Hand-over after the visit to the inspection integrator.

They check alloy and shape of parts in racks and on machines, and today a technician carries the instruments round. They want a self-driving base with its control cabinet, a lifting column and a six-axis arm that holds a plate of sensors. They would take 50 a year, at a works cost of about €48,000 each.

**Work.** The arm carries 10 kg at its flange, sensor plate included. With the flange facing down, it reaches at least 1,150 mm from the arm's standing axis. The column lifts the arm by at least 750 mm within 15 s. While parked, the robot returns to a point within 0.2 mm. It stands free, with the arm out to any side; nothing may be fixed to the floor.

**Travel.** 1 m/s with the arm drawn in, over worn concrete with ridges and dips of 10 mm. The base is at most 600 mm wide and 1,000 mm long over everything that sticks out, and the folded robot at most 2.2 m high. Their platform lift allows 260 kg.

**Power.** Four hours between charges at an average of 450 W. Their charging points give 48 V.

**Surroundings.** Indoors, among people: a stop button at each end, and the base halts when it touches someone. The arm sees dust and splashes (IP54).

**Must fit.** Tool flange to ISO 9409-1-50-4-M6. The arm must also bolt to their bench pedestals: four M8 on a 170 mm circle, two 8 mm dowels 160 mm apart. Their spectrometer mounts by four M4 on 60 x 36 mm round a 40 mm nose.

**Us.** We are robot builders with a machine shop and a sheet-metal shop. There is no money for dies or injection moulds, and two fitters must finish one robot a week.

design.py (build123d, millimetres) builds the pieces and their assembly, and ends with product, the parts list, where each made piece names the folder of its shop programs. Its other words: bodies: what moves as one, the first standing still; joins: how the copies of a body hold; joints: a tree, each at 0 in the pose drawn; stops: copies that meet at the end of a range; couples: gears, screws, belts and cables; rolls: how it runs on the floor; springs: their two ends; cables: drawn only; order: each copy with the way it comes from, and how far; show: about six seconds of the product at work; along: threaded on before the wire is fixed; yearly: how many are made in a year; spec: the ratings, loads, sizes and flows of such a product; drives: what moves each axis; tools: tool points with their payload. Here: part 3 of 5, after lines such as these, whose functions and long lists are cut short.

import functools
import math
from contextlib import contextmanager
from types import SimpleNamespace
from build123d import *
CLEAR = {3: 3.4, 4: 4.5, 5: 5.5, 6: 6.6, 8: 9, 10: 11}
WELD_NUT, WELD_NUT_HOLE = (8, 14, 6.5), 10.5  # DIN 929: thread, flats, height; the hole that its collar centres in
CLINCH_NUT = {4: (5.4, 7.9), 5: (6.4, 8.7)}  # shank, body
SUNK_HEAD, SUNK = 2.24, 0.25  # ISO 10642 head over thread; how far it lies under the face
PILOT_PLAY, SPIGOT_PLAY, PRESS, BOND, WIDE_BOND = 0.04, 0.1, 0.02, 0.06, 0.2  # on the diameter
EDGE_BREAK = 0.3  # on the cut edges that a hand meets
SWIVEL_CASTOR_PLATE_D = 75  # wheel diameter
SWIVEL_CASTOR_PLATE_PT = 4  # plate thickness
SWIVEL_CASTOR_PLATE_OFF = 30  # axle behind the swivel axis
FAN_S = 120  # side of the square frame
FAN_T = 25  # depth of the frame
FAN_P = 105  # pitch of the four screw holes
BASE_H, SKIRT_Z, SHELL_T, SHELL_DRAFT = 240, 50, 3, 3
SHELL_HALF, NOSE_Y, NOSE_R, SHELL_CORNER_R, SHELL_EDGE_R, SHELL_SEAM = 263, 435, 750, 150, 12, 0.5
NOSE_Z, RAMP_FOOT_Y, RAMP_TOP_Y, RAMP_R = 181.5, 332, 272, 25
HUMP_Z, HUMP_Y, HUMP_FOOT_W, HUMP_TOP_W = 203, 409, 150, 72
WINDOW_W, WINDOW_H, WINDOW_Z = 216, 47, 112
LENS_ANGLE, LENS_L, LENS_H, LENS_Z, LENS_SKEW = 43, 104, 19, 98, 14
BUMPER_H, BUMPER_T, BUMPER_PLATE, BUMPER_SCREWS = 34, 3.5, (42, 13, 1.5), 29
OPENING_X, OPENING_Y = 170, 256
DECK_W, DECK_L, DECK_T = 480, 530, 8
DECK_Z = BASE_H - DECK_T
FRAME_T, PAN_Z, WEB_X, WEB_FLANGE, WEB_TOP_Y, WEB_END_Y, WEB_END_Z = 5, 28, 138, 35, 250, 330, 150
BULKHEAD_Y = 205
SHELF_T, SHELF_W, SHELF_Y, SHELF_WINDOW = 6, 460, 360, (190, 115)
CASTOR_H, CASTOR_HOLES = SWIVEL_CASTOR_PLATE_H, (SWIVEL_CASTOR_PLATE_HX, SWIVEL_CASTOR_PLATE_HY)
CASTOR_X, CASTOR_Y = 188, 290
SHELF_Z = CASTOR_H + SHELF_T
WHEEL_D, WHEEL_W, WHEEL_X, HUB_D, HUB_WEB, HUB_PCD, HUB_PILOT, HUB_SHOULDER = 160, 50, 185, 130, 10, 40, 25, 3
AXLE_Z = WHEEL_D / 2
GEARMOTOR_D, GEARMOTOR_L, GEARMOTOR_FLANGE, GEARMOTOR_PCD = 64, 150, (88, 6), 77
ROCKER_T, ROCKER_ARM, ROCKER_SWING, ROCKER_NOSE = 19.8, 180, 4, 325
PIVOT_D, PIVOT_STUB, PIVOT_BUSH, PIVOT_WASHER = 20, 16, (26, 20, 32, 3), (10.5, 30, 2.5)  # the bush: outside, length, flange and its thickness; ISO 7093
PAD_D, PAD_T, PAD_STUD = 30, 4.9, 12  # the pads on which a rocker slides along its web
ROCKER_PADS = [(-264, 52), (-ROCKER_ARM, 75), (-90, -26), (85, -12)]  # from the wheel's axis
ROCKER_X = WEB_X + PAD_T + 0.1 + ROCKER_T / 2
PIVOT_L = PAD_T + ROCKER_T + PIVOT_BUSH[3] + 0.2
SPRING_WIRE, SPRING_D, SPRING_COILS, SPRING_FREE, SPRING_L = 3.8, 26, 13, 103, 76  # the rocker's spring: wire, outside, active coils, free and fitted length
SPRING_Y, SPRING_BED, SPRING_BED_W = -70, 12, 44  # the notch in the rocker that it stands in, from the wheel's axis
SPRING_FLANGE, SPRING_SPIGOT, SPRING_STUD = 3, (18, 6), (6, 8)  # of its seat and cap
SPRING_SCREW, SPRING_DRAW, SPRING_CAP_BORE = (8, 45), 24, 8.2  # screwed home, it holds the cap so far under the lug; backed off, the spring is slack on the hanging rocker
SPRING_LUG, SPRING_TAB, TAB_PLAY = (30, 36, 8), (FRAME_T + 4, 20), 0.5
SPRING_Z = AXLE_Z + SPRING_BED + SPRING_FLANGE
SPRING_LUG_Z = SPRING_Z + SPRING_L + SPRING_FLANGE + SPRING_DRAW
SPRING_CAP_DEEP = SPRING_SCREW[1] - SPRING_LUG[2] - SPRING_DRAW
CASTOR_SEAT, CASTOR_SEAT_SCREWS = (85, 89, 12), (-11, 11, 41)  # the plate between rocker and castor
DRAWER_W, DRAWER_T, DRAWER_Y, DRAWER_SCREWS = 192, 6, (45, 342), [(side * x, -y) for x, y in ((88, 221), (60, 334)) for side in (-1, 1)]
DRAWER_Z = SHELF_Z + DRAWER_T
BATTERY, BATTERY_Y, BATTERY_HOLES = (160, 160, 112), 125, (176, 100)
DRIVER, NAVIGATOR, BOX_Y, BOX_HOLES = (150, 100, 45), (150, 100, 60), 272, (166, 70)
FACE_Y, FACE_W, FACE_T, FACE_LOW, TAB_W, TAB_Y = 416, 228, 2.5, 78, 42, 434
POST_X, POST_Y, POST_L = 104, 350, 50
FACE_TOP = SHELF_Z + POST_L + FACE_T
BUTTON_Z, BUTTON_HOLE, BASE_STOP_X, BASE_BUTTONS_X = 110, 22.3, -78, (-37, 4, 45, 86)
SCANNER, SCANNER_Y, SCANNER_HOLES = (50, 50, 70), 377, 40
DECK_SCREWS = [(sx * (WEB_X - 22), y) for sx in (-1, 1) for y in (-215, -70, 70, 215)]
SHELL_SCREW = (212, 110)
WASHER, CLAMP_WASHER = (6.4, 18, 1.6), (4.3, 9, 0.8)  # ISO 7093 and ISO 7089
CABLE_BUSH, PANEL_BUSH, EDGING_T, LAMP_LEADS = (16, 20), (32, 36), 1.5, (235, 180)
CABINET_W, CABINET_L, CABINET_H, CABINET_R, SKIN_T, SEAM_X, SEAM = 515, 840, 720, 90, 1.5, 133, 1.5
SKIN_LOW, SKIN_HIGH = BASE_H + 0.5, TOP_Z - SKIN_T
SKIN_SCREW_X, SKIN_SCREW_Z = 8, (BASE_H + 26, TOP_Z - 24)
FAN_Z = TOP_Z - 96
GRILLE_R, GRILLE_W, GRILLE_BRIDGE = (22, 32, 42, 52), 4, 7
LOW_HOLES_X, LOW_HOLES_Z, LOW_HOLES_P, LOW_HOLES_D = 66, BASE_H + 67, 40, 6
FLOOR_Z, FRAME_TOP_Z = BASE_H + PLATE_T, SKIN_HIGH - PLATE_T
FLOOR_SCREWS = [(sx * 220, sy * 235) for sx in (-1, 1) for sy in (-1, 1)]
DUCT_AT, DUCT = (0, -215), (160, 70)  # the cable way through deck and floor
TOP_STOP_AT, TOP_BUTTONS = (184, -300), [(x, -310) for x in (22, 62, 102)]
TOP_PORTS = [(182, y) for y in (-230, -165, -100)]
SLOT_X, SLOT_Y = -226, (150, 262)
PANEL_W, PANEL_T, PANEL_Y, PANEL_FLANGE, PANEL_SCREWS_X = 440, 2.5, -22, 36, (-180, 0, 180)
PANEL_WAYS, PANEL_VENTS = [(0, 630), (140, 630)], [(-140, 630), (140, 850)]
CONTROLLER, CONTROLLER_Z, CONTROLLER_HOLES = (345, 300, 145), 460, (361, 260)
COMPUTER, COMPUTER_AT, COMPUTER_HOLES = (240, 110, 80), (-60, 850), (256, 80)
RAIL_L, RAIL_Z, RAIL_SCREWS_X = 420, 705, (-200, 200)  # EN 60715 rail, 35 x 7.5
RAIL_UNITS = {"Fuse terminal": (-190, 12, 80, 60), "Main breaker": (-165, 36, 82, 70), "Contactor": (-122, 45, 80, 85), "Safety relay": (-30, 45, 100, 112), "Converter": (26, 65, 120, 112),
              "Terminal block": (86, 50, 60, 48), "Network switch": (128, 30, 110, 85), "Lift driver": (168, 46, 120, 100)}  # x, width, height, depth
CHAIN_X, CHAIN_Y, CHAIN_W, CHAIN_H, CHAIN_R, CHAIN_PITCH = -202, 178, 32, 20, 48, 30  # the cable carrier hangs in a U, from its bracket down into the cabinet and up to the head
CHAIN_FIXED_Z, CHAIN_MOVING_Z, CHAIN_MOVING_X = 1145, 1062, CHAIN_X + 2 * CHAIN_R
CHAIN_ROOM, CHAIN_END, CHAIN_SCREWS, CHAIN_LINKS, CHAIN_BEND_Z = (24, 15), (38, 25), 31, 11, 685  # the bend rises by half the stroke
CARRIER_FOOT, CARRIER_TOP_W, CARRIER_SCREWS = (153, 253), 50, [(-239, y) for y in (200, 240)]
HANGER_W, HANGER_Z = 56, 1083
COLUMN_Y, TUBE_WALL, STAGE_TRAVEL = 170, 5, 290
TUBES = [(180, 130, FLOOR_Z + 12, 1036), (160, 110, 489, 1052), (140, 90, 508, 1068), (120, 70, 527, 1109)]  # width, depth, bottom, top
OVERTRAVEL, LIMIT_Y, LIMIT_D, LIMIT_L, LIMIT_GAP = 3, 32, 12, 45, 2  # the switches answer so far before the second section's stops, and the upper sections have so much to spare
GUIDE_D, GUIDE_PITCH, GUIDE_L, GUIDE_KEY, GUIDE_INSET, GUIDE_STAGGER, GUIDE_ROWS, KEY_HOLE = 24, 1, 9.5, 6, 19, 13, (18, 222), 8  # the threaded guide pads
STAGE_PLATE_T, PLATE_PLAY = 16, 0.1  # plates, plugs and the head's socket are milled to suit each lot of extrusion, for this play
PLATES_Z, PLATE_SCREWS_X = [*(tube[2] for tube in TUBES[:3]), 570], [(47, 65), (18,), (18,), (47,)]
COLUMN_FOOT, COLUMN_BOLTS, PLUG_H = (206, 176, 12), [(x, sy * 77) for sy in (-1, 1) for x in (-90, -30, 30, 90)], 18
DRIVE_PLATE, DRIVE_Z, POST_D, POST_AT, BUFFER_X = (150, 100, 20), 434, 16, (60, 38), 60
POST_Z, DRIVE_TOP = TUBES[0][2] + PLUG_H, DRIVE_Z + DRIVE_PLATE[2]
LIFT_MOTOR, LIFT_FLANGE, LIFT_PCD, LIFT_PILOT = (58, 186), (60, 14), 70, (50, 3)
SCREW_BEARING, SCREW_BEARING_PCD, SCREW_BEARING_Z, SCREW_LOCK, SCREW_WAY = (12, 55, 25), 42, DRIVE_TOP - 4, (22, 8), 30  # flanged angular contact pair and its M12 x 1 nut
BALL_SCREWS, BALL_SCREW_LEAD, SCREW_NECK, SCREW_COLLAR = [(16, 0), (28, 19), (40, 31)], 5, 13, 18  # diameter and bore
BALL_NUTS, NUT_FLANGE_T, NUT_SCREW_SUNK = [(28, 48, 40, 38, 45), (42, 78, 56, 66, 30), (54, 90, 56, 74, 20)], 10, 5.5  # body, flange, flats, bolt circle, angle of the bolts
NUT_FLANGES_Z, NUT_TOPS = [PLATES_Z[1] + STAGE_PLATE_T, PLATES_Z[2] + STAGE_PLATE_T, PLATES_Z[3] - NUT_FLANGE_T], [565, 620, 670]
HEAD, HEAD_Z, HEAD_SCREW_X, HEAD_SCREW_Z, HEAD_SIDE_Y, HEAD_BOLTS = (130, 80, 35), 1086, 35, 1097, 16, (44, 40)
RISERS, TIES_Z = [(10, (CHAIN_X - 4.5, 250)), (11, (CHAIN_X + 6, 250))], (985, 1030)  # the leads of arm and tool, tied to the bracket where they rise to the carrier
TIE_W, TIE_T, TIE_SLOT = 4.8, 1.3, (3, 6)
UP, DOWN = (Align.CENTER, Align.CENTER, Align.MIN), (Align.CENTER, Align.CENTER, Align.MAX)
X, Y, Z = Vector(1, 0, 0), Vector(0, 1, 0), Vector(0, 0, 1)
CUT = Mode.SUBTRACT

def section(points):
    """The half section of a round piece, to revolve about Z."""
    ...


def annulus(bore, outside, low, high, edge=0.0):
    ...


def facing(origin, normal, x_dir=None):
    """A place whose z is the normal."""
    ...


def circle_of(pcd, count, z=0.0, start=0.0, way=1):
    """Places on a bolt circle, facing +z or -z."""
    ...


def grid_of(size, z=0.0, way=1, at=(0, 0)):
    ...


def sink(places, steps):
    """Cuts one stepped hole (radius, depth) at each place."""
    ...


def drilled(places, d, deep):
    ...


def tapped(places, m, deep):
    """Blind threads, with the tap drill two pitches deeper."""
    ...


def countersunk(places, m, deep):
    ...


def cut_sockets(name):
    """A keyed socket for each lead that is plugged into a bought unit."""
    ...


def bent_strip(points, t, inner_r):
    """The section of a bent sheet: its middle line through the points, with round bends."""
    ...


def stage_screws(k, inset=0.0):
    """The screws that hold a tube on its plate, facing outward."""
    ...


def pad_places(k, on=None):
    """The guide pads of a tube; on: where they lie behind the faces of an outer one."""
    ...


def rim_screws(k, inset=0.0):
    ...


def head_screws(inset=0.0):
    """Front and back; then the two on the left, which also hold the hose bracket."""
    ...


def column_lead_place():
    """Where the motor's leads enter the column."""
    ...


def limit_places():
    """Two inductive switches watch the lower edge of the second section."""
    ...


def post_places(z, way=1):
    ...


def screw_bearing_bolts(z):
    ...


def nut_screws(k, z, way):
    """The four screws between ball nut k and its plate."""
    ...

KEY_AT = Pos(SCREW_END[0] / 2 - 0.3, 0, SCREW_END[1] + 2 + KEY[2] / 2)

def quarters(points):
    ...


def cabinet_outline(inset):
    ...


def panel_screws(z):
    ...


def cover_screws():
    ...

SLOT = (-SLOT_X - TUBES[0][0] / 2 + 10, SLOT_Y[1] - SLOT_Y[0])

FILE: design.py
def make_centre_panel():
    """Lies flat: y is the height above the floor, and the outer face is on top."""
    with BuildPart() as panel:
        with BuildSketch():
            with Locations((0, (SKIN_LOW + SKIN_HIGH) / 2)):
                Rectangle(2 * SEAM_X - SEAM, SKIN_HIGH - SKIN_LOW)
            with BuildSketch(mode=CUT):
                with Locations((0, FAN_Z)):
                    for r in reversed(GRILLE_R):
                        Circle(r + GRILLE_W / 2)
                        Circle(r - GRILLE_W / 2, mode=CUT)
                    for angle in (-45, 45):
                        Rectangle(FAN_S, GRILLE_BRIDGE, rotation=angle, mode=CUT)
            with Locations((0, FAN_Z)):
                with GridLocations(FAN_P, FAN_P, 2, 2):
                    Circle(CLEAR[4] / 2, mode=CUT)
            with Locations(*[(side * (SEAM_X - SKIN_SCREW_X), z) for side in (-1, 1) for z in SKIN_SCREW_Z]):
                Circle(CLEAR[4] / 2, mode=CUT)
            with Locations((-LOW_HOLES_X, LOW_HOLES_Z), (LOW_HOLES_X, LOW_HOLES_Z)):
                with GridLocations(LOW_HOLES_P, LOW_HOLES_P, 2, 2):
                    Circle(LOW_HOLES_D / 2, mode=CUT)
        extrude(amount=SKIN_T)
    return panel.part


def make_top_cover(which):
    """which: "front", or the "left" or "right" rear quarter."""
    with BuildPart() as cover:
        with BuildSketch(Plane.XY.offset(SKIN_HIGH)):
            add(cabinet_outline(0))
            with Locations(*cover_screws()):
                Circle(CLEAR[3] / 2, mode=CUT)
            with Locations(*CARRIER_SCREWS):
                Circle(5, mode=CUT)  # for their heads
            with Locations(TOP_STOP_AT, *TOP_BUTTONS, *TOP_PORTS):
                Circle(BUTTON_HOLE / 2, mode=CUT)
            with Locations((0, COLUMN_Y)):
                RectangleRounded(TUBES[0][0] + 6, TUBES[0][1] + 4, 2, mode=CUT)
            with Locations((SLOT_X, SLOT_Y[0])):
                RectangleRounded(*SLOT, 3, align=Align.MIN, mode=CUT)
            if which == "front":
                split(bisect_by=Plane.XZ.offset(0.25))
            else:
                split(bisect_by=Plane.XZ.offset(-0.25), keep=Keep.BOTTOM)
                split(bisect_by=Plane.YZ.offset(0.25 if which == "right" else -0.25), keep=Keep.TOP if which == "right" else Keep.BOTTOM)
        extrude(amount=SKIN_T)
    return cover.part


def on_panel(x, z, out=0.0):
    """On the equipment panel's front: x as the cabinet's, y up, z toward the front."""
    return facing((x, PANEL_Y - out, z), -Y, X)


def panel_holes():
    return [*(on_panel(0, CONTROLLER_Z) * at for at in grid_of(CONTROLLER_HOLES)), *(on_panel(*COMPUTER_AT) * at for at in grid_of(COMPUTER_HOLES)), *(on_panel(x, RAIL_Z) for x in RAIL_SCREWS_X)]


def equipment_panel_line():
    y, low, high = PANEL_Y + PANEL_T / 2, FLOOR_Z + PANEL_T / 2, FRAME_TOP_Z - PANEL_T / 2
    return [(PANEL_Y + PANEL_FLANGE, low), (y, low), (y, high), (PANEL_Y + PANEL_FLANGE, high)]


def make_equipment_panel():
    with BuildPart() as panel:
        extrude(Plane.YZ * bent_strip(equipment_panel_line(), PANEL_T, PANEL_T), PANEL_W / 2, both=True)
        drilled(panel_screws(FLOOR_Z + PANEL_T), CLEAR[5], PANEL_T)
        drilled(panel_screws(FRAME_TOP_Z), CLINCH_NUT[5][0], PANEL_T)
        drilled(panel_holes(), CLINCH_NUT[4][0], PANEL_T)
        drilled([on_panel(*at) for at in (*PANEL_WAYS, *PANEL_VENTS)], PANEL_BUSH[1], PANEL_T)
    return panel.part


def make_box_unit(name, size, holes, m, fins=0):
    """An electronic unit in its case, with a mounting ear at each side."""
    with BuildPart() as unit:
        Box(*size, align=UP)
        chamfer(unit.edges().filter_by(Axis.Z), 3)
        Box(holes[0] + 14, holes[1] + 16, 2, align=UP)
        if fins:
            with Locations((0, 0, size[2])):
                with GridLocations(size[0] / (fins + 1), 0, fins, 1):
                    Box(size[0] / (fins + 1) / 2, size[1], 16, mode=CUT)
        drilled(grid_of(holes, 2), CLEAR[m], 2)
        cut_sockets(name)
    return unit.part


def rail_section(grow=0.0):
    half = [(13.5, 0), (13.5, 6.5 - grow), (17.5 + grow, 6.5 - grow), (17.5 + grow, 7.5)]
    return [*half, *((-y, z) for y, z in reversed(half))]


def make_rail():
    with BuildPart() as rail:
        with BuildSketch(Plane.YZ):
            Polygon(*rail_section(), align=None)
            with Locations((0, 1)):
                Rectangle(25, 8, align=(Align.CENTER, Align.MIN), mode=CUT)
        extrude(amount=RAIL_L / 2, both=True)
        drilled([Pos(x, 0, 1) for x in RAIL_SCREWS_X], CLEAR[4], 1)
    return rail.part


def make_rail_unit(name):
    """A unit that clips onto the rail: terminals on its shoulders."""
    _, width, height, depth = RAIL_UNITS[name]
    with BuildPart() as unit:
        with BuildSketch(Plane.YZ):
            half = [(height / 2, 3), (height / 2, 0.7 * depth), (0.28 * height, 0.7 * depth), (0.28 * height, depth)]
            Polygon(*half, *((-y, z) for y, z in reversed(half)), align=None)
            Polygon(*((y + math.copysign(1, y) * (abs(y) < 14), z) for y, z in rail_section(0.05)), align=None, mode=CUT)
        extrude(amount=width / 2, both=True)
        drilled([Pos(x * width / 4, y * 0.39 * height, 0.7 * depth) for x in (-1, 1) for y in (-1, 1)], 5, 4)
    return unit.part


def make_panel_device(front, behind):
    """A 22 mm panel device: front is its outline (r, z) outside the panel, behind its depth."""
    with BuildPart() as device:
        revolve(section([(0, -behind), (9.5, -behind), (9.5, -16), (11, -16), (11, 0), *front, (0, front[-1][1])]), Axis.Z)
    return device.part


def make_stop_head(d, height):
    with BuildPart() as head:
        revolve(section([(0, 0), (8, 0), (8, 3), (d / 2, 3), (d / 2, height, 2), (0, height)]), Axis.Z)
    return head.part


def carrier_screws(z):
    return [Pos(*at, z) for at in CARRIER_SCREWS]


CHAIN_FIXED, CHAIN_MOVING = Pos(CHAIN_X, CHAIN_Y, CHAIN_FIXED_Z) * Rot(0, 0, 180), Pos(CHAIN_MOVING_X, CHAIN_Y, CHAIN_MOVING_Z)


def chain_screws(out):
    """On the back of an end bracket."""
    return [facing((CHAIN_H / 2 + out, side * CHAIN_SCREWS / 2, -CHAIN_END[1] / 2), X) for side in (-1, 1)]


def carrier_bracket_line():
    x, z = CHAIN_X - CHAIN_H / 2 - PANEL_T / 2, FRAME_TOP_Z - PANEL_T / 2
    return [(CARRIER_SCREWS[0][0] - 11, z), (x, z), (x, CHAIN_FIXED_Z)]


def make_carrier_bracket():
    """Stands up through the slot, and holds the carrier's fixed end."""
    front, back = CARRIER_FOOT
    with BuildPart() as bracket:
        extrude(Plane.XZ * bent_strip(carrier_bracket_line(), PANEL_T, PANEL_T), CABINET_L / 2, both=True)
        with BuildSketch(Plane.YZ):
            Polygon((front, FRAME_TOP_Z - 5), (back, FRAME_TOP_Z - 5), (back, TIES_Z[1] + 15), (front + CARRIER_TOP_W, CHAIN_FIXED_Z), (front, CHAIN_FIXED_Z), align=None)
            with Locations(*((RISERS[1][1][1] - (RISERS[1][0] + TIE_T) / 2, z + TIE_W / 2) for z in TIES_Z)):
                Rectangle(*TIE_SLOT, mode=CUT)
        extrude(amount=-CABINET_W / 2, mode=Mode.INTERSECT)
        drilled(carrier_screws(FRAME_TOP_Z), CLINCH_NUT[5][0], PANEL_T)
        drilled([CHAIN_FIXED * at for at in chain_screws(PANEL_T)], CLEAR[3], PANEL_T)
    return bracket.part


def carrier_hanger_line():
    head, chain = -HEAD[0] / 2 - PANEL_T / 2, CHAIN_MOVING_X + CHAIN_H / 2 + PANEL_T / 2
    return [(head, HEAD_SCREW_Z + 10), (head, HANGER_Z), (chain, HANGER_Z), (chain, CHAIN_MOVING_Z - CHAIN_END[1] + 4)]


def make_carrier_hanger():
    """Lies under the hose bracket, and holds the carrier's moving end."""
    with BuildPart() as hanger:
        extrude(Pos(0, (CHAIN_Y + COLUMN_Y) / 2, 0) * (Plane.XZ * bent_strip(carrier_hanger_line(), PANEL_T, PANEL_T)), HANGER_W / 2, both=True)
        drilled([Pos(0, COLUMN_Y, 0) * at for at in head_screws(-PANEL_T)[1]], CLEAR[6], PANEL_T)
        drilled([CHAIN_MOVING * at for at in chain_screws(PANEL_T)], CLEAR[3], PANEL_T)
    return hanger.part


def make_cable_carrier(links):
    """An end bracket, with the links under it that never come into the bend; z = 0 is its top."""
    joints, length = [-CHAIN_END[1] - CHAIN_PITCH * k for k in range(links)], CHAIN_END[1] + CHAIN_PITCH * links
    with BuildPart() as carrier:
        Box(CHAIN_H, CHAIN_W, length, align=DOWN)
        Box(CHAIN_H, *CHAIN_END, align=DOWN)
        Box(CHAIN_ROOM[1], CHAIN_ROOM[0], length, align=DOWN, mode=CUT)
        for z in joints:
            with Locations((0, -CHAIN_W / 2, z - 1), (0, CHAIN_W / 2, z - 1)):
                Box(CHAIN_H, 4, 2, mode=CUT)  # between the links
            with Locations((0, 0, z - CHAIN_PITCH / 2)):
                Box(CHAIN_H, 14, 14, mode=CUT)  # between the cross bars
        drilled(chain_screws(0), 3, 8)
    return carrier.part


# ================================================================ base; the end pieces are those of the front
def shell_plan(inset):
    """The plan of a half shell: straight sides, round corners and a bowed nose."""
    corner_x, nose = SHELL_HALF - SHELL_CORNER_R, Vector(0, NOSE_R - NOSE_Y)
    corner = Vector(corner_x, nose.Y - math.sqrt((NOSE_R - SHELL_CORNER_R) ** 2 - corner_x**2))
    r, flip = SHELL_CORNER_R - inset, lambda p: Vector(-p.X, p.Y)
    side, meet = corner + X * r, corner + (corner - nose).normalized() * r
    bulge = corner + ((side + meet) / 2 - corner).normalized() * r
    back = Vector(side.X, 60)
    return corner, Wire([Edge.make_line(back, side), Edge.make_three_point_arc(side, bulge, meet), Edge.make_three_point_arc(meet, (0, inset - NOSE_Y), flip(meet)),
                         Edge.make_three_point_arc(flip(meet), flip(bulge), flip(side)), Edge.make_line(flip(side), flip(back)), Edge.make_line(flip(back), back)])


def skirt(inset, low, high):
    """The drafted skirt as a solid."""
    lean = math.tan(math.radians(SHELL_DRAFT))
    return Solid.make_loft([Pos(0, 0, z) * shell_plan(inset + (z - SKIRT_Z) * lean)[1] for z in (low, high)], ruled=True)


@functools.cache
def shell_form(inset, low):
    """The shell's outside (inset 0), or the tool that it is formed over."""
    ramp = math.atan2(DECK_Z - NOSE_Z, RAMP_FOOT_Y - RAMP_TOP_Y)
    shift = inset * math.tan(ramp / 2)
    with BuildPart() as form:
        add(skirt(inset, low, DECK_Z + 5))
        with BuildSketch(Plane.YZ) as side:
            Polygon((-500, 0), (100, 0), (100, DECK_Z - inset), (shift - RAMP_TOP_Y, DECK_Z - inset), (shift - RAMP_FOOT_Y, NOSE_Z - inset), (-500, NOSE_Z - inset), align=None)
            foot, top = sorted((v for v in side.vertices() if -400 < v.X < -200), key=lambda v: v.X)
            fillet(foot, RAMP_R + inset)
            fillet([v for v in side.vertices() if abs(v.X - top.X) < 0.01], RAMP_R - inset)
        extrude(amount=300, both=True, mode=Mode.INTERSECT)
        fillet([e for e in form.edges() if e.bounding_box().min.Z > NOSE_Z - 10 and e.center().Y < 59 and (abs(e.center().X) > 100 or e.center().Y < 20 - NOSE_Y)], SHELL_EDGE_R - inset)
    flank = math.atan2(HUMP_Z - NOSE_Z, (HUMP_FOOT_W - HUMP_TOP_W) / 2)
    with BuildPart() as hump:  # under the scanner
        with BuildSketch(Plane.XZ):
            half, run = HUMP_TOP_W / 2 - inset * math.tan(flank / 2), 30 / math.tan(flank)
            Polygon((-half - run, HUMP_Z - inset - 30), (half + run, HUMP_Z - inset - 30), (half, HUMP_Z - inset), (-half, HUMP_Z - inset), align=None)
        extrude(amount=NOSE_Y)
        split(bisect_by=Plane((0, -HUMP_Y, HUMP_Z), z_dir=(0, math.cos(0.3), -math.sin(0.3))).offset(inset))
        fillet([e for e in hump.edges() if e.center().Z > HUMP_Z - inset - 25 and e.center().Y < -1], 8 - inset)
    return form.part + hump.part


def lens_place(side):
    """At a corner light: x along the skirt, y up, z outward; the origin lies on the corner's axis."""
    corner, angle = shell_plan(0)[0], math.radians(LENS_ANGLE)
    return facing((side * corner.X, corner.Y, LENS_Z), (side * math.sin(angle), -math.cos(angle), 0), (math.cos(angle), side * math.sin(angle), 0))


def lens_outline(side, grow):
    a, b = LENS_L / 2 + grow, LENS_H / 2 + grow
    with BuildSketch() as outline:
        Polygon(*[(side * x, y) for x, y in ((-a - LENS_SKEW / 2, -b), (a - LENS_SKEW / 2, -b), (a + LENS_SKEW / 2, b), (-a + LENS_SKEW / 2, b))][::side], align=None)
        fillet(outline.vertices(), 4 + grow)
    return outline.sketch


def shell_screws():
    """Two on the nose, two under the deck."""
    return [Pos(side * POST_X, -POST_Y, NOSE_Z) for side in (-1, 1)], [Pos(side * SHELL_SCREW[0], -SHELL_SCREW[1], DECK_Z) for side in (-1, 1)]


def shell_opening():
    with BuildSketch() as opening:
        RectangleRounded(2 * OPENING_X, 2 * OPENING_Y, 10)
        RectangleRounded(SCANNER[0] + 6, 2 * (SCANNER_Y + SCANNER[1] / 2 + 2), 5.5)
    return opening.sketch


BUMPER_PLATE_AT = facing((0, -NOSE_Y, SKIRT_Z), Rot(-SHELL_DRAFT, 0, 0).y_axis.direction * -1, X) * Pos(0, BUMPER_PLATE[1] / 2 + 0.5, 0)


def bumper_screws(out):
    return [BUMPER_PLATE_AT * Pos(side * BUMPER_SCREWS / 2, 0, out) for side in (-1, 1)]


def make_shell():
    with BuildPart() as shell:
        add(shell_form(0, SKIRT_Z))
        add(shell_form(SHELL_T, SKIRT_Z - 20), mode=CUT)
        split(bisect_by=Plane.XZ.offset(SHELL_SEAM))
        extrude(Pos(0, 0, NOSE_Z - 10) * shell_opening(), 70, mode=CUT)
        with BuildSketch(Plane.XZ.offset(FACE_Y - 6)):
            with Locations((0, WINDOW_Z)):
                RectangleRounded(WINDOW_W, WINDOW_H, 6)
        extrude(amount=40, mode=CUT)
        for side in (-1, 1):
            extrude(lens_place(side) * Pos(0, 0, SHELL_CORNER_R - 30) * lens_outline(side, 0), 40, dir=lens_place(side).z_axis.direction, mode=CUT)
        drilled(shell_screws()[0], CLEAR[6], SHELL_T)
        drilled(shell_screws()[1], CLEAR[5], SHELL_T)
        drilled([*bumper_screws(0), BUMPER_PLATE_AT], CLEAR[4], SHELL_T + 1)  # the middle one is for the bumper's lead
    return shell.part


LENS_BACK = SHELL_CORNER_R - 23


def make_lens(side):
    """Stands proud in its window; the flange is bonded inside the shell, and the LED strip on its flat back."""
    at = lens_place(side)
    with BuildPart() as lens:
        for grow, inset in ((-0.25, -0.8), (4, SHELL_T + 0.1)):
            with BuildPart():
                extrude(at * Pos(0, 0, LENS_BACK) * lens_outline(side, grow), 40, dir=at.z_axis.direction)
                add(skirt(inset, SKIRT_Z, NOSE_Z), mode=Mode.INTERSECT)
    return lens.part


def make_led_strip():
    with BuildPart() as strip:
        Box(90, 12, 4, align=DOWN)
    return strip.part


def make_bumper():
    """A switching strip, with a dead length under the plate where its lead leaves."""
    with BuildPart() as bumper:
        add(skirt(-BUMPER_T, SKIRT_Z, SKIRT_Z + BUMPER_H))
        fillet([e for e in bumper.edges() if e.bounding_box().size.Z < 1 and e.center().Y < 59], BUMPER_T - 0.7)
        add(skirt(-0.05, SKIRT_Z - 5, NOSE_Z), mode=CUT)
        split(bisect_by=Plane.XZ.offset(SHELL_SEAM))
        drilled(bumper_screws(BUMPER_T), CLEAR[4], BUMPER_T + 1)
    return bumper.part


def make_bumper_plate():
    with BuildPart() as plate:
        with BuildSketch():
            RectangleRounded(*BUMPER_PLATE[:2], 4)
            with GridLocations(BUMPER_SCREWS, 0, 2, 1):
                Circle(CLEAR[4] / 2, mode=CUT)
        extrude(amount=BUMPER_PLATE[2])
    return plate.part


def end_panel_line():
    y, low = FACE_T / 2 - FACE_Y, SKIRT_Z - 1 - FACE_T / 2
    return [(12 - POST_Y, FACE_TOP - FACE_T / 2), (y, FACE_TOP - FACE_T / 2), (y, low), (-TAB_Y, low)]


def on_face(x):
    return facing((x, -FACE_Y, BUTTON_Z), -Y, X)


def scanner_screws(z, way):
    return [facing((side * SCANNER_HOLES / 2, -SCANNER_Y, z), Z * way) for side in (-1, 1)]


def make_end_panel():
    """Button panel, scanner shelf and, under the skirt, the tab that carries it."""
    with BuildPart() as panel:
        extrude(Plane.YZ * bent_strip(end_panel_line(), FACE_T, FACE_T), FACE_W / 2, both=True)
        with Locations(*[(side * (FACE_W + TAB_W) / 2, -FACE_Y, FACE_LOW) for side in (-1, 1)]):
            Box(FACE_W, 100, 100, align=DOWN, mode=CUT)
        drilled([on_face(x) for x in (BASE_STOP_X, *BASE_BUTTONS_X)], BUTTON_HOLE, FACE_T)
        drilled([Pos(side * POST_X, -POST_Y, FACE_TOP) for side in (-1, 1)], CLEAR[6], FACE_T)
        drilled(scanner_screws(FACE_TOP, 1), CLEAR[3], FACE_T)
    return panel.part


SCANNER_BASE = HUMP_Z - FACE_TOP + 2


def make_scanner():
    with BuildPart() as scanner:
        with BuildSketch():
            RectangleRounded(*SCANNER[:2], 3)
        extrude(amount=SCANNER_BASE)
        drilled([Pos(0, SCANNER_Y, 0) * at for at in scanner_screws(0, -1)], 3, 7)
        cut_sockets("Laser scanner")
    return scanner.part


def make_scanner_window():
    with BuildPart() as window:
        with Locations((0, 0, SCANNER_BASE)):
            Cone(SCANNER[0] / 2 - 0.5, SCANNER[0] / 2 - 3, SCANNER[2] - SCANNER_BASE, align=UP)
    return window.part


def web_line():
    return [(WEB_X - FRAME_T / 2, PAN_Z), (WEB_X - FRAME_T / 2, DECK_Z - FRAME_T / 2), (WEB_X - WEB_FLANGE, DECK_Z - FRAME_T / 2)]


def make_web():
    """The chassis's right side; turned round, it is the left."""
    half = [(BULKHEAD_Y, PAN_Z), (BULKHEAD_Y, SHELF_Z), (WEB_END_Y, SHELF_Z), (WEB_END_Y, WEB_END_Z), (WEB_TOP_Y, DECK_Z - 32), (WEB_TOP_Y, DECK_Z)]
    with BuildPart() as web:
        extrude(Plane.XZ * bent_strip(web_line(), FRAME_T, FRAME_T), WEB_END_Y, both=True)
        with BuildSketch(Plane.YZ):
            Polygon(*half, *((-y, z) for y, z in reversed(half)), align=None)
            with Locations((0, AXLE_Z)):
                Circle(GEARMOTOR_D / 2 + 14, mode=CUT)
            with Locations((-ROCKER_ARM, AXLE_Z), (ROCKER_ARM, AXLE_Z)):
                Circle(PIVOT_STUB / 2 + 0.1, mode=CUT)
            with Locations(*[(side * SPRING_Y, SPRING_LUG_Z + SPRING_LUG[2] / 2) for side in (-1, 1)]):
                Rectangle(SPRING_TAB[1] + TAB_PLAY, SPRING_LUG[2] + TAB_PLAY, mode=CUT)
            with Locations((-LAMP_LEADS[0], LAMP_LEADS[1]), LAMP_LEADS):
                Circle(CABLE_BUSH[1] / 2, mode=CUT)
        extrude(amount=WEB_X + 1, mode=Mode.INTERSECT)
        drilled([Pos(x, y, DECK_Z) for x, y in DECK_SCREWS if x > 0], WELD_NUT_HOLE, FRAME_T)
    return web.part


def make_pan():
    with BuildPart() as pan:
        with BuildSketch(Plane.XY.offset(PAN_Z)):
            Rectangle(2 * (WEB_X - FRAME_T), 2 * (BULKHEAD_Y - FRAME_T))
        extrude(amount=FRAME_T)
    return pan.part


def make_bulkhead():
    """Lies flat; y is the height above the floor."""
    with BuildPart() as bulkhead:
        with BuildSketch():
            with Locations((0, PAN_Z)):
                Rectangle(2 * (WEB_X - FRAME_T), CASTOR_H - PAN_Z, align=(Align.CENTER, Align.MIN))
        extrude(amount=FRAME_T)
    return bulkhead.part


def make_shelf(castors):
    """Its tongue between the webs is the bed of the battery drawer. The rear one carries two castors; the front one leaves room for the rockers."""
    wing = [(SHELF_W / 2, -BULKHEAD_Y), (SHELF_W / 2, 30 - SHELF_Y), (SHELF_W / 2 - 45, -SHELF_Y)] if castors else [(WEB_X, -BULKHEAD_Y), (WEB_X, 15 - SHELF_Y), (WEB_X - 15, -SHELF_Y)]
    with BuildPart() as shelf:
        with BuildSketch(Plane.XY.offset(CASTOR_H)):
            half = [(WEB_X - FRAME_T, -DRAWER_Y[0]), (WEB_X - FRAME_T, -BULKHEAD_Y), *wing]
            Polygon(*reversed(half), *((-x, y) for x, y in half), align=None)
            with Locations((0, -BATTERY_Y)):
                RectangleRounded(*SHELF_WINDOW, 15, mode=CUT)
            if castors:
                with Locations((-CASTOR_X, -CASTOR_Y), (CASTOR_X, -CASTOR_Y)):
                    with GridLocations(*CASTOR_HOLES, 2, 2):
                        Circle(CLEAR[8] / 2, mode=CUT)
        extrude(amount=SHELF_T)
        drilled([Pos(*at, SHELF_Z) for at in (*DRAWER_SCREWS, (-POST_X, -POST_Y), (POST_X, -POST_Y))], 6, SHELF_T)
    return shelf.part


def make_drawer():
    """With shell and end panel off, it slides out between the posts with the battery and the unit in front of it."""
    with BuildPart() as drawer:
        with BuildSketch(Plane.XY.offset(SHELF_Z)):
            with Locations((0, -sum(DRAWER_Y) / 2)):
                RectangleRounded(DRAWER_W, DRAWER_Y[1] - DRAWER_Y[0], 6)
        extrude(amount=DRAWER_T)
        drilled([Pos(*at, DRAWER_Z) for at in DRAWER_SCREWS], CLEAR[6], DRAWER_T)
        drilled(grid_of(BATTERY_HOLES, DRAWER_Z, at=(0, -BATTERY_Y)), 5, DRAWER_T)
        drilled(grid_of(BOX_HOLES, DRAWER_Z, at=(0, -BOX_Y)), 4, DRAWER_T)
    return drawer.part


def make_deck():
    with BuildPart() as deck:
        with BuildSketch(Plane.XY.offset(DECK_Z)):
            RectangleRounded(DECK_W, DECK_L, 20)
            with Locations(DUCT_AT):
                RectangleRounded(*DUCT, 15, mode=CUT)
            with Locations((0, -85)):
                RectangleRounded(160, 130, 15, mode=CUT)
        extrude(amount=DECK_T)
        countersunk([Pos(*at, BASE_H) for at in DECK_SCREWS], 8, DECK_T)
        countersunk([Pos(*at, BASE_H) for at in quarters([SHELL_SCREW])], 5, DECK_T)
        drilled([Pos(x, y + COLUMN_Y, BASE_H) for x, y in COLUMN_BOLTS], 8, DECK_T)
        drilled([Pos(*at, BASE_H) for at in FLOOR_SCREWS], 6, DECK_T)
        drilled(panel_screws(BASE_H), 5, DECK_T)
    return deck.part


def make_rocker():
    """Lies flat about the wheel's axis: the spring's notch, the pivot and the castor's nose at -x, the slot for the stop pin at +x."""
    swing, ring, sole = ROCKER_SWING - math.degrees(0.3 / (2 * ROCKER_ARM)), GEARMOTOR_FLANGE[0] / 2 + 2, CASTOR_H + CASTOR_SEAT[2] - AXLE_Z
    heel, hump, tail = CASTOR_SEAT[1] + 14 - ROCKER_NOSE, ROCKER_PADS[1][1] + PAD_D / 2 + 4, ROCKER_ARM + PIVOT_D
    notch = [(-GEARMOTOR_D / 2, ring), *((SPRING_Y + side * SPRING_BED_W / 2, SPRING_BED) for side in (1, -1))]
    with BuildPart() as rocker:
        with BuildSketch() as outline:
            Polygon((-ROCKER_NOSE, sole), (heel, sole), (-ROCKER_ARM - 20, -20), (-ROCKER_ARM, -ring), (ring / 2, -ring), (tail, -44), (tail, 44), *notch, (50 - ROCKER_ARM, hump), (-ROCKER_ARM - 20, hump),
                    (-ROCKER_NOSE, sole + 28), align=None)
            fillet(outline.vertices().filter_by(lambda v: v.X > 1 - ROCKER_NOSE), 12)
            Circle(GEARMOTOR_D / 2 + 0.05, mode=CUT)
            SlotArc(Edge.make_circle(2 * ROCKER_ARM, Plane((-ROCKER_ARM, 0, 0)), -swing, swing), PIVOT_D + 0.6, mode=CUT)
        extrude(amount=ROCKER_T / 2, both=True)
        drilled([Pos(-ROCKER_ARM, 0, ROCKER_T / 2)], PIVOT_BUSH[0], ROCKER_T)
        drilled(circle_of(GEARMOTOR_PCD, 6, ROCKER_T / 2), 5, ROCKER_T)
        drilled([Pos(*at, ROCKER_T / 2) for at in ROCKER_PADS], PAD_STUD, ROCKER_T)
        tapped([facing((y - CASTOR_Y, sole, 0), -Y) for y in CASTOR_SEAT_SCREWS], 8, 20.5)
        drilled([facing((SPRING_Y, SPRING_BED, 0), Y)], SPRING_STUD[0], SPRING_STUD[1] + 4)
    return rocker.part


def castor_seat_screws(side):
    return [facing((side * (ROCKER_X - CASTOR_X), y, 0), -Z) for y in CASTOR_SEAT_SCREWS]


def make_castor_seat(side):
    """The origin is the swivel's axis, on the underside."""
    width, length, t = CASTOR_SEAT
    with BuildPart() as seat:
        with BuildSketch():
            with Locations((side * (ROCKER_X - ROCKER_T / 2 - 1 + width / 2 - CASTOR_X), CASTOR_Y - ROCKER_NOSE + length / 2)):
                RectangleRounded(width, length, 6)
        extrude(amount=t)
        drilled(grid_of(CASTOR_HOLES, t), 8, t)
        countersunk(castor_seat_screws(side), 8, t)
    return seat.part


def pivot_pin_profile():
    """z = 0 is the web's outer face; the stub is welded behind it."""
    r = (PIVOT_D - PILOT_PLAY) / 2
    return [(0, -FRAME_T - 4), (PIVOT_STUB / 2, -FRAME_T - 4, 0.5), (PIVOT_STUB / 2, 0), (PIVOT_BUSH[2] / 2, 0), (PIVOT_BUSH[2] / 2, PAD_T, 0.3), (r, PAD_T), (r, PIVOT_L, 0.8), (0, PIVOT_L)]


def make_pivot_pin():
    with BuildPart() as pin:
        revolve(section(pivot_pin_profile()), Axis.Z)
        tapped([Pos(0, 0, PIVOT_L)], 10, 20)
    return pin.part


def make_rocker_bush():
    """z = 0 is the flange's underside."""
    outside, length, flange, t = PIVOT_BUSH
    with BuildPart() as bush:
        revolve(section([(PIVOT_D / 2, t - length, 0.6), ((outside + PRESS) / 2, t - length, 0.6), ((outside + PRESS) / 2, 0), (flange / 2, 0), (flange / 2, t), (PIVOT_D / 2, t, 0.6)]), Axis.Z)
    return bush.part


def pad_profile():
    return [(0, -4.5), (PAD_STUD / 2 + 0.04, -4.5, 0.5), (PAD_STUD / 2 + 0.04, 0), (PAD_D / 2, 0), (PAD_D / 2, PAD_T, 0.5), (0, PAD_T)]


def make_pad():
    with BuildPart() as pad:
        revolve(section(pad_profile()), Axis.Z)
    return pad.part

def make_rocker_spring():
    """A compression spring with closed and ground ends; its coils are drawn as a tube"""
    with BuildPart() as spring:
        revolve(annulus(SPRING_D - 2 * SPRING_WIRE, SPRING_D, 0, SPRING_L), Axis.Z)
    return spring.part


def spring_end_profile(nose):
    """The flange that a spring bears on at z = 0, and the spigot in its end coils, which tapers up to the nose."""
    r, high = SPRING_SPIGOT[0] / 2, SPRING_SPIGOT[1]
    return [(SPRING_D / 2, -SPRING_FLANGE, EDGE_BREAK), (SPRING_D / 2, 0, EDGE_BREAK), (r, 0), (r, high), (r - 1.5, nose), (0, nose)]


def spring_seat_profile():
    r, low = (SPRING_STUD[0] + PRESS) / 2, -SPRING_FLANGE - SPRING_STUD[1]
    return [(0, low), (r, low, 0.6), (r, -SPRING_FLANGE), *spring_end_profile(SPRING_SPIGOT[1] + 3)]


def make_spring_seat():
    with BuildPart() as seat:
        revolve(section(spring_seat_profile()), Axis.Z)
    return seat.part


def spring_cap_profile():
    return [(0, -SPRING_FLANGE), *spring_end_profile(SPRING_CAP_DEEP + 2)]


def make_spring_cap():
    """The screw guides it in its bore, and bears on the flat floor."""
    r = SPRING_CAP_BORE / 2
    with BuildPart() as cap:
        revolve(section(spring_cap_profile()), Axis.Z)
        sink([facing((0, 0, -SPRING_FLANGE), -Z)], [(r + 0.5, 0), (r, 0.5), (r, SPRING_CAP_DEEP)])
    return cap.part


def make_spring_lug():
    """x = 0 is the web's outer face; the tab is welded behind it."""
    with BuildPart() as lug:
        with BuildSketch() as outline:
            Rectangle(*SPRING_LUG[:2], align=(Align.MIN, Align.CENTER))
            fillet(outline.vertices().group_by(Axis.X)[-1], 10)
            Rectangle(*SPRING_TAB, align=(Align.MAX, Align.CENTER))
        extrude(amount=SPRING_LUG[2])
        drilled([Pos(ROCKER_X - WEB_X, 0, SPRING_LUG[2])], SPRING_SCREW[0], SPRING_LUG[2])
    return lug.part


GEARMOTOR_NOSE = WHEEL_X - ROCKER_X - ROCKER_T / 2


def make_gearmotor():
    """z = 0 is the flange's face on the rocker; the motor with its brake and encoder lies at -z."""
    with BuildPart() as motor:
        revolve(section([(0, -GEARMOTOR_L), (27, -GEARMOTOR_L, 2), (27, -118), (30, -118), (30, -48), (GEARMOTOR_D / 2, -48, 0.5), (GEARMOTOR_D / 2, 0), (GEARMOTOR_FLANGE[0] / 2, 0), (GEARMOTOR_FLANGE[0] / 2, GEARMOTOR_FLANGE[1], 0.5),
                         (GEARMOTOR_D / 2, GEARMOTOR_FLANGE[1]), (GEARMOTOR_D / 2, GEARMOTOR_NOSE - 3, 1), (26.05, GEARMOTOR_NOSE - 3), (26.05, 4), (0, 4)]), Axis.Z)
        drilled(circle_of(GEARMOTOR_PCD, 6, GEARMOTOR_FLANGE[1]), CLEAR[5], GEARMOTOR_FLANGE[1])
        cut_sockets("Wheel gearmotor")
    return motor.part


def make_gearmotor_output():
    with BuildPart() as output:
        revolve(section([(0, 4.05), (26, 4.05), (26, GEARMOTOR_NOSE, 0.5), (HUB_PILOT / 2 - 0.02, GEARMOTOR_NOSE), (HUB_PILOT / 2 - 0.02, GEARMOTOR_NOSE + 4, 0.5), (0, GEARMOTOR_NOSE + 4)]), Axis.Z)
        drilled(circle_of(HUB_PCD, 6, GEARMOTOR_NOSE), 6, 12)
    return output.part


def wheel_hub_profile():
    seat, rim, end = (HUB_D - WIDE_BOND) / 2, HUB_D / 2 + HUB_SHOULDER, WHEEL_W + HUB_SHOULDER
    return [(HUB_PILOT / 2, 0, 0.5), (seat, 0, 1), (seat, WHEEL_W), (rim, WHEEL_W), (rim, end, 0.5), (HUB_D / 2 - 8, end, 0.5), (HUB_D / 2 - 8, HUB_WEB), (HUB_PILOT / 2, HUB_WEB, 0.5)]


def make_wheel_hub():
    with BuildPart() as hub:
        revolve(section(wheel_hub_profile()), Axis.Z)
        drilled(circle_of(HUB_PCD, 6, HUB_WEB), CLEAR[6], HUB_WEB)
    return hub.part


def make_tyre():
    with BuildPart() as tyre:
        revolve(annulus(HUB_D, WHEEL_D, 0, WHEEL_W, 3), Axis.Z)
    return tyre.part


def make_battery():
    with BuildPart() as battery:
        Box(*BATTERY, align=UP)
        fillet(battery.edges().filter_by(Axis.Z), 8)
        Box(BATTERY_HOLES[0] + 14, BATTERY_HOLES[1] + 20, 3, align=UP)
        drilled(grid_of(BATTERY_HOLES, 3), CLEAR[5], 3)
        cut_sockets("Battery")
    return battery.part


# ================================================================ where every copy lies, on which body, and in which order it goes in
PLACES, BODIES, JOINS, ORDER, JOINTS, COUPLES, DRIVES, STOPS, SPRINGS, SCREWS = {}, {"chassis": []}, [], [], [], [], [], [], [], {}
OPEN = [ORDER]  # the list of steps that is being written
SCREW_NAMES = {"ISO4762": "Cap screw", "ISO7380": "Button screw", "ISO10642": "Countersunk screw", "ISO4017": "Hexagon screw", "forming": "Forming screw"}
# Cap screws are of class 12.9 and countersunk screws of 10.9, in zinc flake; button screws are stainless. Every screw without a lock nut has threadlocker.
HOME = Location()


def xyz(vector):
    return [round(v, 4) for v in Vector(vector)]


def point(at, *local):
    return (at * Pos(*local)).position


def axis_of(at):
    return at.z_axis.direction


def put(piece, body, *places):
    known = PLACES.setdefault(piece, [])
    names = [f"{piece}-{len(known) + k + 1}" for k in range(len(places))]
    known.extend(places)
    BODIES.setdefault(body, []).extend(names)
    return names


def step(names, way, travel, **words):
    OPEN[-1].append({"put": names, "from": xyz(way), "travel": travel, **words})


def fit(piece, body, at, way=None, travel=60, join=None, **words):
    """Puts one copy in its place, coming from "way"; join: (the other copy, how)."""
    name = put(piece, body, at)[0]
    if way is None:
        OPEN[-1].append({"put": [name], **words})
    else:
        step([name], way, travel, **words)
    if join:
        JOINS.append([name, *join])
    return name


def fit_all(piece, body, places, travel=30, join=None):
    """Puts copies in along their own axes; those that come from one side share a step."""
    names, ways = put(piece, body, *places), {}
    for name, at in zip(names, places):
        ways.setdefault(tuple(round(v, 3) for v in axis_of(at)), (axis_of(at), []))[1].append(name)
        JOINS.extend([[name, *join]] if join else [])
    for way, some in ways.values():
        step(some, way, travel)
    return names


def screw_name(standard, m, length):
    piece = f"{SCREW_NAMES[standard]} M{m}x{length}"
    SCREWS[piece] = f"{standard} M{m}x{length}"
    return piece


def screw(standard, m, length, body, places, at=HOME, travel=0):
    return fit_all(screw_name(standard, m, length), body, [at * place * Pos(0, 0, -SUNK * (standard in ("ISO10642", "forming"))) for place in places], length + 5 + travel)


def behind(places, deep):
    """The places of the nuts on these screws."""
    return [at * Pos(0, 0, -deep) * Rot(180, 0, 0) for at in places]


def unit(parts, way, travel, at):
    """The parts of one bought unit, (piece, body), which go in together."""
    names = [put(piece, body, at)[0] for piece, body in parts]
    step(names, way, travel)
    return names


@contextmanager
def aside(name, way=Z, travel=0, path=None):
    """What is put together on the bench and then goes in as one."""
    OPEN.append([])
    yield
    ORDER.append({"group": name, "steps": OPEN.pop()})
    if path:
        OPEN[-1].append({"put": ["@" + name], "path": path})
    else:
        step(["@" + name], way, travel)


def hinge(name, on, moves, at, **words):
    JOINTS.append({"name": name, "type": "hinge", "on": on, "moves": moves, "at": xyz(at.position), "axis": xyz(axis_of(at)), **words})


def panel_device(piece, at, wall, head=None):
    way = axis_of(at)
    if head:
        step([*put(piece, "chassis", at), *put(head[0], "chassis", at * Pos(0, 0, head[1]))], way, 60)
    else:
        fit(piece, "chassis", at, way, 45)
    fit_all("Panel nut", "chassis", behind([at], wall), 50)


ENDS = {"front": HOME, "rear": Rot(0, 0, 180)}
SIDES = {"left": -1, "right": 1}
ROLLING = []


def lay_out_castor(name, body, at, length):
    """Its screws come straight up beside the fork."""
    swivel, wheel = f"{name} castor", f"{name} castor wheel"
    parts = unit([("Castor plate", body), ("Castor fork", swivel), ("Castor wheel", wheel)], -Z, 100, at * Rot(0, 0, -90))
    screw("ISO4762", 8, length, body, grid_of(CASTOR_HOLES, -SWIVEL_CASTOR_PLATE_PT, -1), at, CASTOR_H)
    hinge(swivel, body, swivel, at)
    hinge(wheel, swivel, wheel, at * facing((0, SWIVEL_CASTOR_PLATE_OFF, SWIVEL_CASTOR_PLATE_D / 2 - CASTOR_H), X))
    ROLLING.append([wheel, parts[2]])


def lay_out_base():
    pan = fit("Pan", "chassis", HOME)
    webs, pins = [], {}
    for hand, end in zip(("right", "left"), ENDS.values()):  # MIG fillets throughout
        with aside(f"{hand} web", end.x_axis.direction, 100):
            webs.append(fit("Web", "chassis", end, join=(pan, "weld")))
            fit_all("Weld nut M8", "chassis", [end * facing((x, y, DECK_Z - FRAME_T), -Z) for x, y in DECK_SCREWS if x > 0], 15, (webs[-1], "weld"))
            pins[hand] = fit_all("Pivot pin", "chassis", [end * facing((WEB_X, y * SIDES[hand], AXLE_Z), X) for y in (-ROCKER_ARM, ROCKER_ARM)], 15, (webs[-1], "weld"))  # the rear one is the stop
            fit("Spring lug", "chassis", end * Pos(WEB_X, SPRING_Y * SIDES[hand], SPRING_LUG_Z), end.x_axis.direction, 15, (webs[-1], "weld"))
    for end, piece in zip(ENDS.values(), ("Front shelf", "Castor shelf")):
        out = -end.y_axis.direction
        bulkhead = fit("Bulkhead", "chassis", end * facing((0, FRAME_T - BULKHEAD_Y, 0), -Y, X), out, 140, (pan, "weld"))
        shelf = fit(piece, "chassis", end, out, 300, (bulkhead, "weld"))
        JOINS.extend([plate, web, "weld"] for plate in (bulkhead, shelf) for web in webs)
    for web, end in zip(webs, ENDS.values()):
        fit_all("Cable bush", "chassis", [end * facing((WEB_X - FRAME_T, side * LAMP_LEADS[0], LAMP_LEADS[1]), X) for side in (-1, 1)], 10, (web, "press"))
    for hand, side in SIDES.items():
        at = Pos(side * CASTOR_X, CASTOR_Y, CASTOR_H)
        lay_out_castor(f"rear {hand}", "chassis", at, 25)
        fit_all("Lock nut M8", "chassis", [at * hole for hole in grid_of(CASTOR_HOLES, SHELF_T)], 20)
    for hand, side in SIDES.items():
        out, arm, wheel = X * side, f"{hand} rocker", f"{hand} wheel"
        flange, pivot = facing((side * (ROCKER_X + ROCKER_T / 2), 0, AXLE_Z), out, Y * side), facing((side * WEB_X, -ROCKER_ARM, AXLE_Z), out)
        with aside(arm, out, 60):
            rocker = fit("Rocker", arm, facing((side * ROCKER_X, 0, AXLE_Z), X, Y))
            fit("Rocker bush", arm, pivot * Pos(0, 0, ROCKER_X + ROCKER_T / 2 - WEB_X), out, 25, (rocker, "press"))
            fit_all("Rocker pad", arm, [facing((side * (ROCKER_X - ROCKER_T / 2), y, AXLE_Z + z), -out) for y, z in ROCKER_PADS], 10, (rocker, "press"))  # they bear on the web
            at = Pos(side * CASTOR_X, -CASTOR_Y, CASTOR_H)
            fit(f"{hand.capitalize()} castor seat", arm, at, -Z, 20)
            screw("ISO10642", 8, 30, arm, castor_seat_screws(side), at)
            lay_out_castor(f"front {hand}", arm, at, 14)
            foot, head, lug = (Pos(side * ROCKER_X, SPRING_Y, z) for z in (SPRING_Z, SPRING_Z + SPRING_L, SPRING_LUG_Z + SPRING_LUG[2]))
            fit("Spring seat", arm, foot, Z, 90, (rocker, "press"))
            SPRINGS.append({"copy": fit("Rocker spring", arm, foot, Z, 90), "from": [arm, xyz(foot.position)], "to": ["chassis", xyz(head.position)]})
            fit("Spring cap", "chassis", head * Rot(180, 0, 0), Z, 20)  # its bore is greased
        fit_all("Pivot washer", "chassis", [pivot * Pos(0, 0, PIVOT_L)], 10)
        screw("ISO4762", 10, 20, "chassis", [Pos(0, 0, PIVOT_L + PIVOT_WASHER[2])], pivot)
        screw("ISO4017", *SPRING_SCREW, "chassis", [lug])  # class 8.8; it presses the spring to its fitted length
        motor = unit([("Wheel gearmotor", arm), ("Wheel gearmotor output", wheel)], out, 170, flange)
        screw("ISO4762", 5, 20, arm, circle_of(GEARMOTOR_PCD, 6, GEARMOTOR_FLANGE[1]), flange)
        seat = flange * Pos(0, 0, GEARMOTOR_NOSE)
        with aside(wheel, out, 30):
            hub = fit("Wheel hub", wheel, seat)
            tyre = fit("Tyre", wheel, seat, -out, 60, (hub, "glue"))  # retaining compound
        screw("ISO4762", 6, 20, wheel, circle_of(HUB_PCD, 6, HUB_WEB), seat, 40)
        hinge(arm, "chassis", arm, facing(pivot.position, X), range=[-ROCKER_SWING, ROCKER_SWING], holds_by="load")  # the floor moves it
        STOPS.extend({"joint": arm, "at": end, "between": [rocker, pins[hand][1]]} for end in (-ROCKER_SWING, ROCKER_SWING))
        hinge(wheel, arm, wheel, facing(seat.position, X))
        DRIVES.append({"joint": wheel, "by": motor, "rated": 22, "peak": 40, "speed": 860, "brake": True})
        ROLLING.append([wheel, tyre])
    for (name, end), box in zip(ENDS.items(), ("Wheel driver", "Navigation computer")):
        out = -end.y_axis.direction
        with aside(f"{name} drawer", out, 330):
            fit("Battery drawer", "chassis", end)
            fit("Battery", "chassis", end * Pos(0, -BATTERY_Y, DRAWER_Z), Z, 30)
            screw("ISO4762", 5, 8, "chassis", grid_of(BATTERY_HOLES, DRAWER_Z + 3, at=(0, -BATTERY_Y)), end, 120)
            fit(box, "chassis", end * Pos(0, -BOX_Y, DRAWER_Z), Z, 30)
            screw("ISO4762", 4, 6, "chassis", grid_of(BOX_HOLES, DRAWER_Z + 2, at=(0, -BOX_Y)), end, 70)
        screw("ISO4762", 6, 12, "chassis", [Pos(*at, DRAWER_Z) for at in DRAWER_SCREWS], end, 120)
        fit_all("Standoff M6x50", "chassis", [end * Pos(side * POST_X, -POST_Y, SHELF_Z) for side in (-1, 1)])
        with aside(f"{name} panel", Z, 120):
            fit("End panel", "chassis", end)
            unit([("Laser scanner", "chassis"), ("Scanner window", "chassis")], Z, 60, end * Pos(0, -SCANNER_Y, FACE_TOP))
            screw("ISO4762", 3, 8, "chassis", scanner_screws(FACE_TOP - FACE_T, -1), end)
            panel_device("Base stop", end * on_face(BASE_STOP_X), FACE_T, ("Base stop head", 11))
            for x, device in zip(BASE_BUTTONS_X, ("Blank plug", "Mode switch", "Reset button", "Power button") if name == "front" else ("Brake release switch", "Service port", "Battery switch", "Charge socket")):
                panel_device(device, end * on_face(x), FACE_T)
        fit_all("Standoff M6x20", "chassis", [end * Pos(side * POST_X, -POST_Y, FACE_TOP) for side in (-1, 1)])
        with aside(f"{name} shell", out, 450):
            shell = fit("Base shell", "chassis", end)
            for hand, side in SIDES.items():
                at = end * lens_place(side)
                lens = fit(f"{hand.capitalize()} lens", "chassis", end, -axis_of(at), 40, (shell, "glue"))
                fit("LED strip", "chassis", at * Pos(0, 0, LENS_BACK), -axis_of(at), 30, (lens, "glue"))
            fit("Bumper", "chassis", end, out, 450, (shell, "glue"))
            fit_all("Bumper plate", "chassis", [end * BUMPER_PLATE_AT * Pos(0, 0, BUMPER_T)], 10)
            screw("ISO7380", 4, 16, "chassis", bumper_screws(BUMPER_T + BUMPER_PLATE[2]), end)
            fit_all("Nut M4", "chassis", [end * at for at in behind(bumper_screws(0), SHELL_T + 0.2)], 15)
            fit_all("Bonded nut", "chassis", [end * at for at in behind(shell_screws()[1], SHELL_T)], 15, (shell, "glue"))
        fit_all("Shell washer", "chassis", [end * at for at in shell_screws()[0]], 10)
        screw("ISO7380", 6, 12, "chassis", [at * Pos(0, 0, WASHER[2]) for at in shell_screws()[0]], end)
    fit("Deck", "chassis", HOME, Z)
    screw("ISO10642", 8, 20, "chassis", [Pos(*at, BASE_H) for at in DECK_SCREWS])
    screw("ISO10642", 5, 20, "chassis", [Pos(*at, BASE_H) for at in quarters([SHELL_SCREW])])


def lay_out_cabinet_frame():
    with aside("cabinet frame", Z, 60):
        floor = fit("Cabinet floor", "chassis", HOME)
        uprights = fit_all("Upright", "chassis", [end * Pos(side * SEAM_X, SKIN_T - CABINET_L / 2, 0) for end in ENDS.values() for side in (-1, 1)], 40, (floor, "weld"))
        top = fit("Top frame", "chassis", HOME, Z)
        JOINS.extend([top, upright, "weld"] for upright in uprights)
    screw("ISO4762", 6, 10, "chassis", [Pos(*at, FLOOR_Z) for at in FLOOR_SCREWS])
    fit("Duct edging", "chassis", Pos(*DUCT_AT, DECK_Z), join=(floor, "glue"), in_place="opened")  # a strip, pushed on along the edge


COLUMN = Pos(0, COLUMN_Y, 0)
STAGES = ["chassis", "second section", "third section", "column head"]


def lay_out_column():
    turning, slides, plates, tubes = ["lift screw", "second screw", "third screw"], ["lift", "lift of the third section", "lift of the head"], {}, {}
    with aside("column drive", Z, 900):
        fit("Drive plate", "chassis", COLUMN)
        buffers = fit_all("Lift buffer", "chassis", [COLUMN * Pos(side * BUFFER_X, 0, DRIVE_TOP) for side in (-1, 1)])
        step(put("Drive post", "chassis", *(COLUMN * at for at in post_places(POST_Z))), -Z, 30)
        screw("ISO4762", 8, 35, "chassis", post_places(DRIVE_TOP), COLUMN)
        unit([("Screw bearing outer ring", "chassis"), ("Screw bearing inner ring", turning[0])], Z, 30, COLUMN)
        screw("ISO4762", 6, 35, "chassis", screw_bearing_bolts(SCREW_BEARING_Z + SCREW_BEARING[2]), COLUMN)
        with aside("telescopic screw", Z, 80):
            parts = unit([*((f"Ball screw {k + 1}", turning[k]) for k in range(3)), *((f"Ball nut {k + 1}", STAGES[k + 1]) for k in range(3))], Z, 30, COLUMN)
            spindles, nuts = parts[:3], parts[3:]
            plates[3] = fit("Fourth plate", STAGES[3], COLUMN, Z, 430)
            screw("ISO4762", 5, 25, STAGES[3], nut_screws(2, PLATES_Z[3] + STAGE_PLATE_T, 1), COLUMN)
            for k, piece, sunk, length in ((2, "Third plate", NUT_SCREW_SUNK, 20), (1, "Second plate", 0, 25)):
                plates[k] = fit(piece, STAGES[k], COLUMN, -Z, 120)
                screw("ISO4762", 5, length, STAGES[k], nut_screws(k - 1, PLATES_Z[k] + sunk, -1), COLUMN)
        fit("Screw lock nut", turning[0], COLUMN * Pos(0, 0, SCREW_BEARING_Z - SCREW_LOCK[1]), -Z, 45)  # it clamps the bearing against the screw's shoulder
        fit("Ball screw key", turning[0], COLUMN * KEY_AT, X, 10)
        motor = unit([("Lift gearmotor", "chassis"), ("Lift gearmotor output", turning[0])], -Z, 170, COLUMN)
        screw("ISO4762", 5, 25, "chassis", circle_of(LIFT_PCD, 4, DRIVE_Z - LIFT_FLANGE[1], way=-1), COLUMN, 170)
        fit("Column foot", "chassis", COLUMN, -Z, 40)
        screw("ISO4762", 8, 30, "chassis", post_places(FLOOR_Z + 15, -1), COLUMN, 15)
    screw("ISO4762", 8, 25, "chassis", [Pos(*at, TUBES[0][2]) for at in COLUMN_BOLTS], COLUMN)
    for k in (3, 2, 1, 0):
        tubes[k] = fit(f"Column tube {k + 1}", STAGES[k], COLUMN, Z, 860)
        screw("ISO10642", 6, 16, STAGES[k], stage_screws(k), COLUMN)
        if k:
            fit_all("Guide pad", STAGES[k], [COLUMN * at for at in pad_places(k)], 12)
        if k < 3:
            fit(f"Column rim {k + 1}", STAGES[k], COLUMN, Z, 90)
    for k, (name, spin, low) in enumerate(zip(slides, turning, ([plates[1], buffers[0]], [plates[2], plates[1]], [tubes[3], plates[2]]))):
        ends = [-OVERTRAVEL * bool(k), STAGE_TRAVEL + OVERTRAVEL * bool(k)]
        JOINTS.append({"name": name, "type": "slide", "on": STAGES[k], "moves": STAGES[k + 1], "at": [0, COLUMN_Y, TUBES[k + 1][2] + sum(GUIDE_ROWS) / 2], "axis": [0, 0, 1], "range": ends})
        STOPS.extend({"joint": name, "at": end, "between": pair} for end, pair in zip(ends, (low, [nuts[k], spindles[k]])))
        hinge(spin, STAGES[k], spin, COLUMN * Pos(0, 0, NUT_TOPS[k - 1] if k else SCREW_BEARING_Z))
        if k:
            COUPLES.extend([{"follows": spin, "drive": turning[k - 1], "ratio": 1, "between": [spindles[k], spindles[k - 1]], "unit": True},
                            {"follows": name, "drive": spin, "ratio": -BALL_SCREW_LEAD / 360, "between": [nuts[k], spindles[k]], "unit": True}])
        else:
            COUPLES.append({"follows": spin, "drive": name, "ratio": -360 / BALL_SCREW_LEAD, "between": [spindles[k], nuts[k]], "unit": True})
    for k in range(3):
        screw("ISO7380", 3, 8, STAGES[k], rim_screws(k), COLUMN)
    fit_all("Cable bush", "chassis", [COLUMN * column_lead_place() * Pos(0, 0, -TUBE_WALL)], 10, (tubes[0], "press"))
    for piece in ("Limit switch", "Switch nut"):
        fit_all(piece, "chassis", [COLUMN * at for at in limit_places()], 45)
    DRIVES.append({"joint": "lift", "by": motor, "rated": 6600, "peak": 8000, "speed": 25, "brake": True})  # all three screws together, the peak as the driver limits it; the head is driven up and down with 2200 N at 75 mm/s


# The front fan draws air in, and the rear one blows it out.
FANS = {"front": facing((0, SKIN_T + FAN_T - CABINET_L / 2, FAN_Z), -Y, X), "rear": facing((0, CABINET_L / 2 - SKIN_T, FAN_Z), -Y, X)}
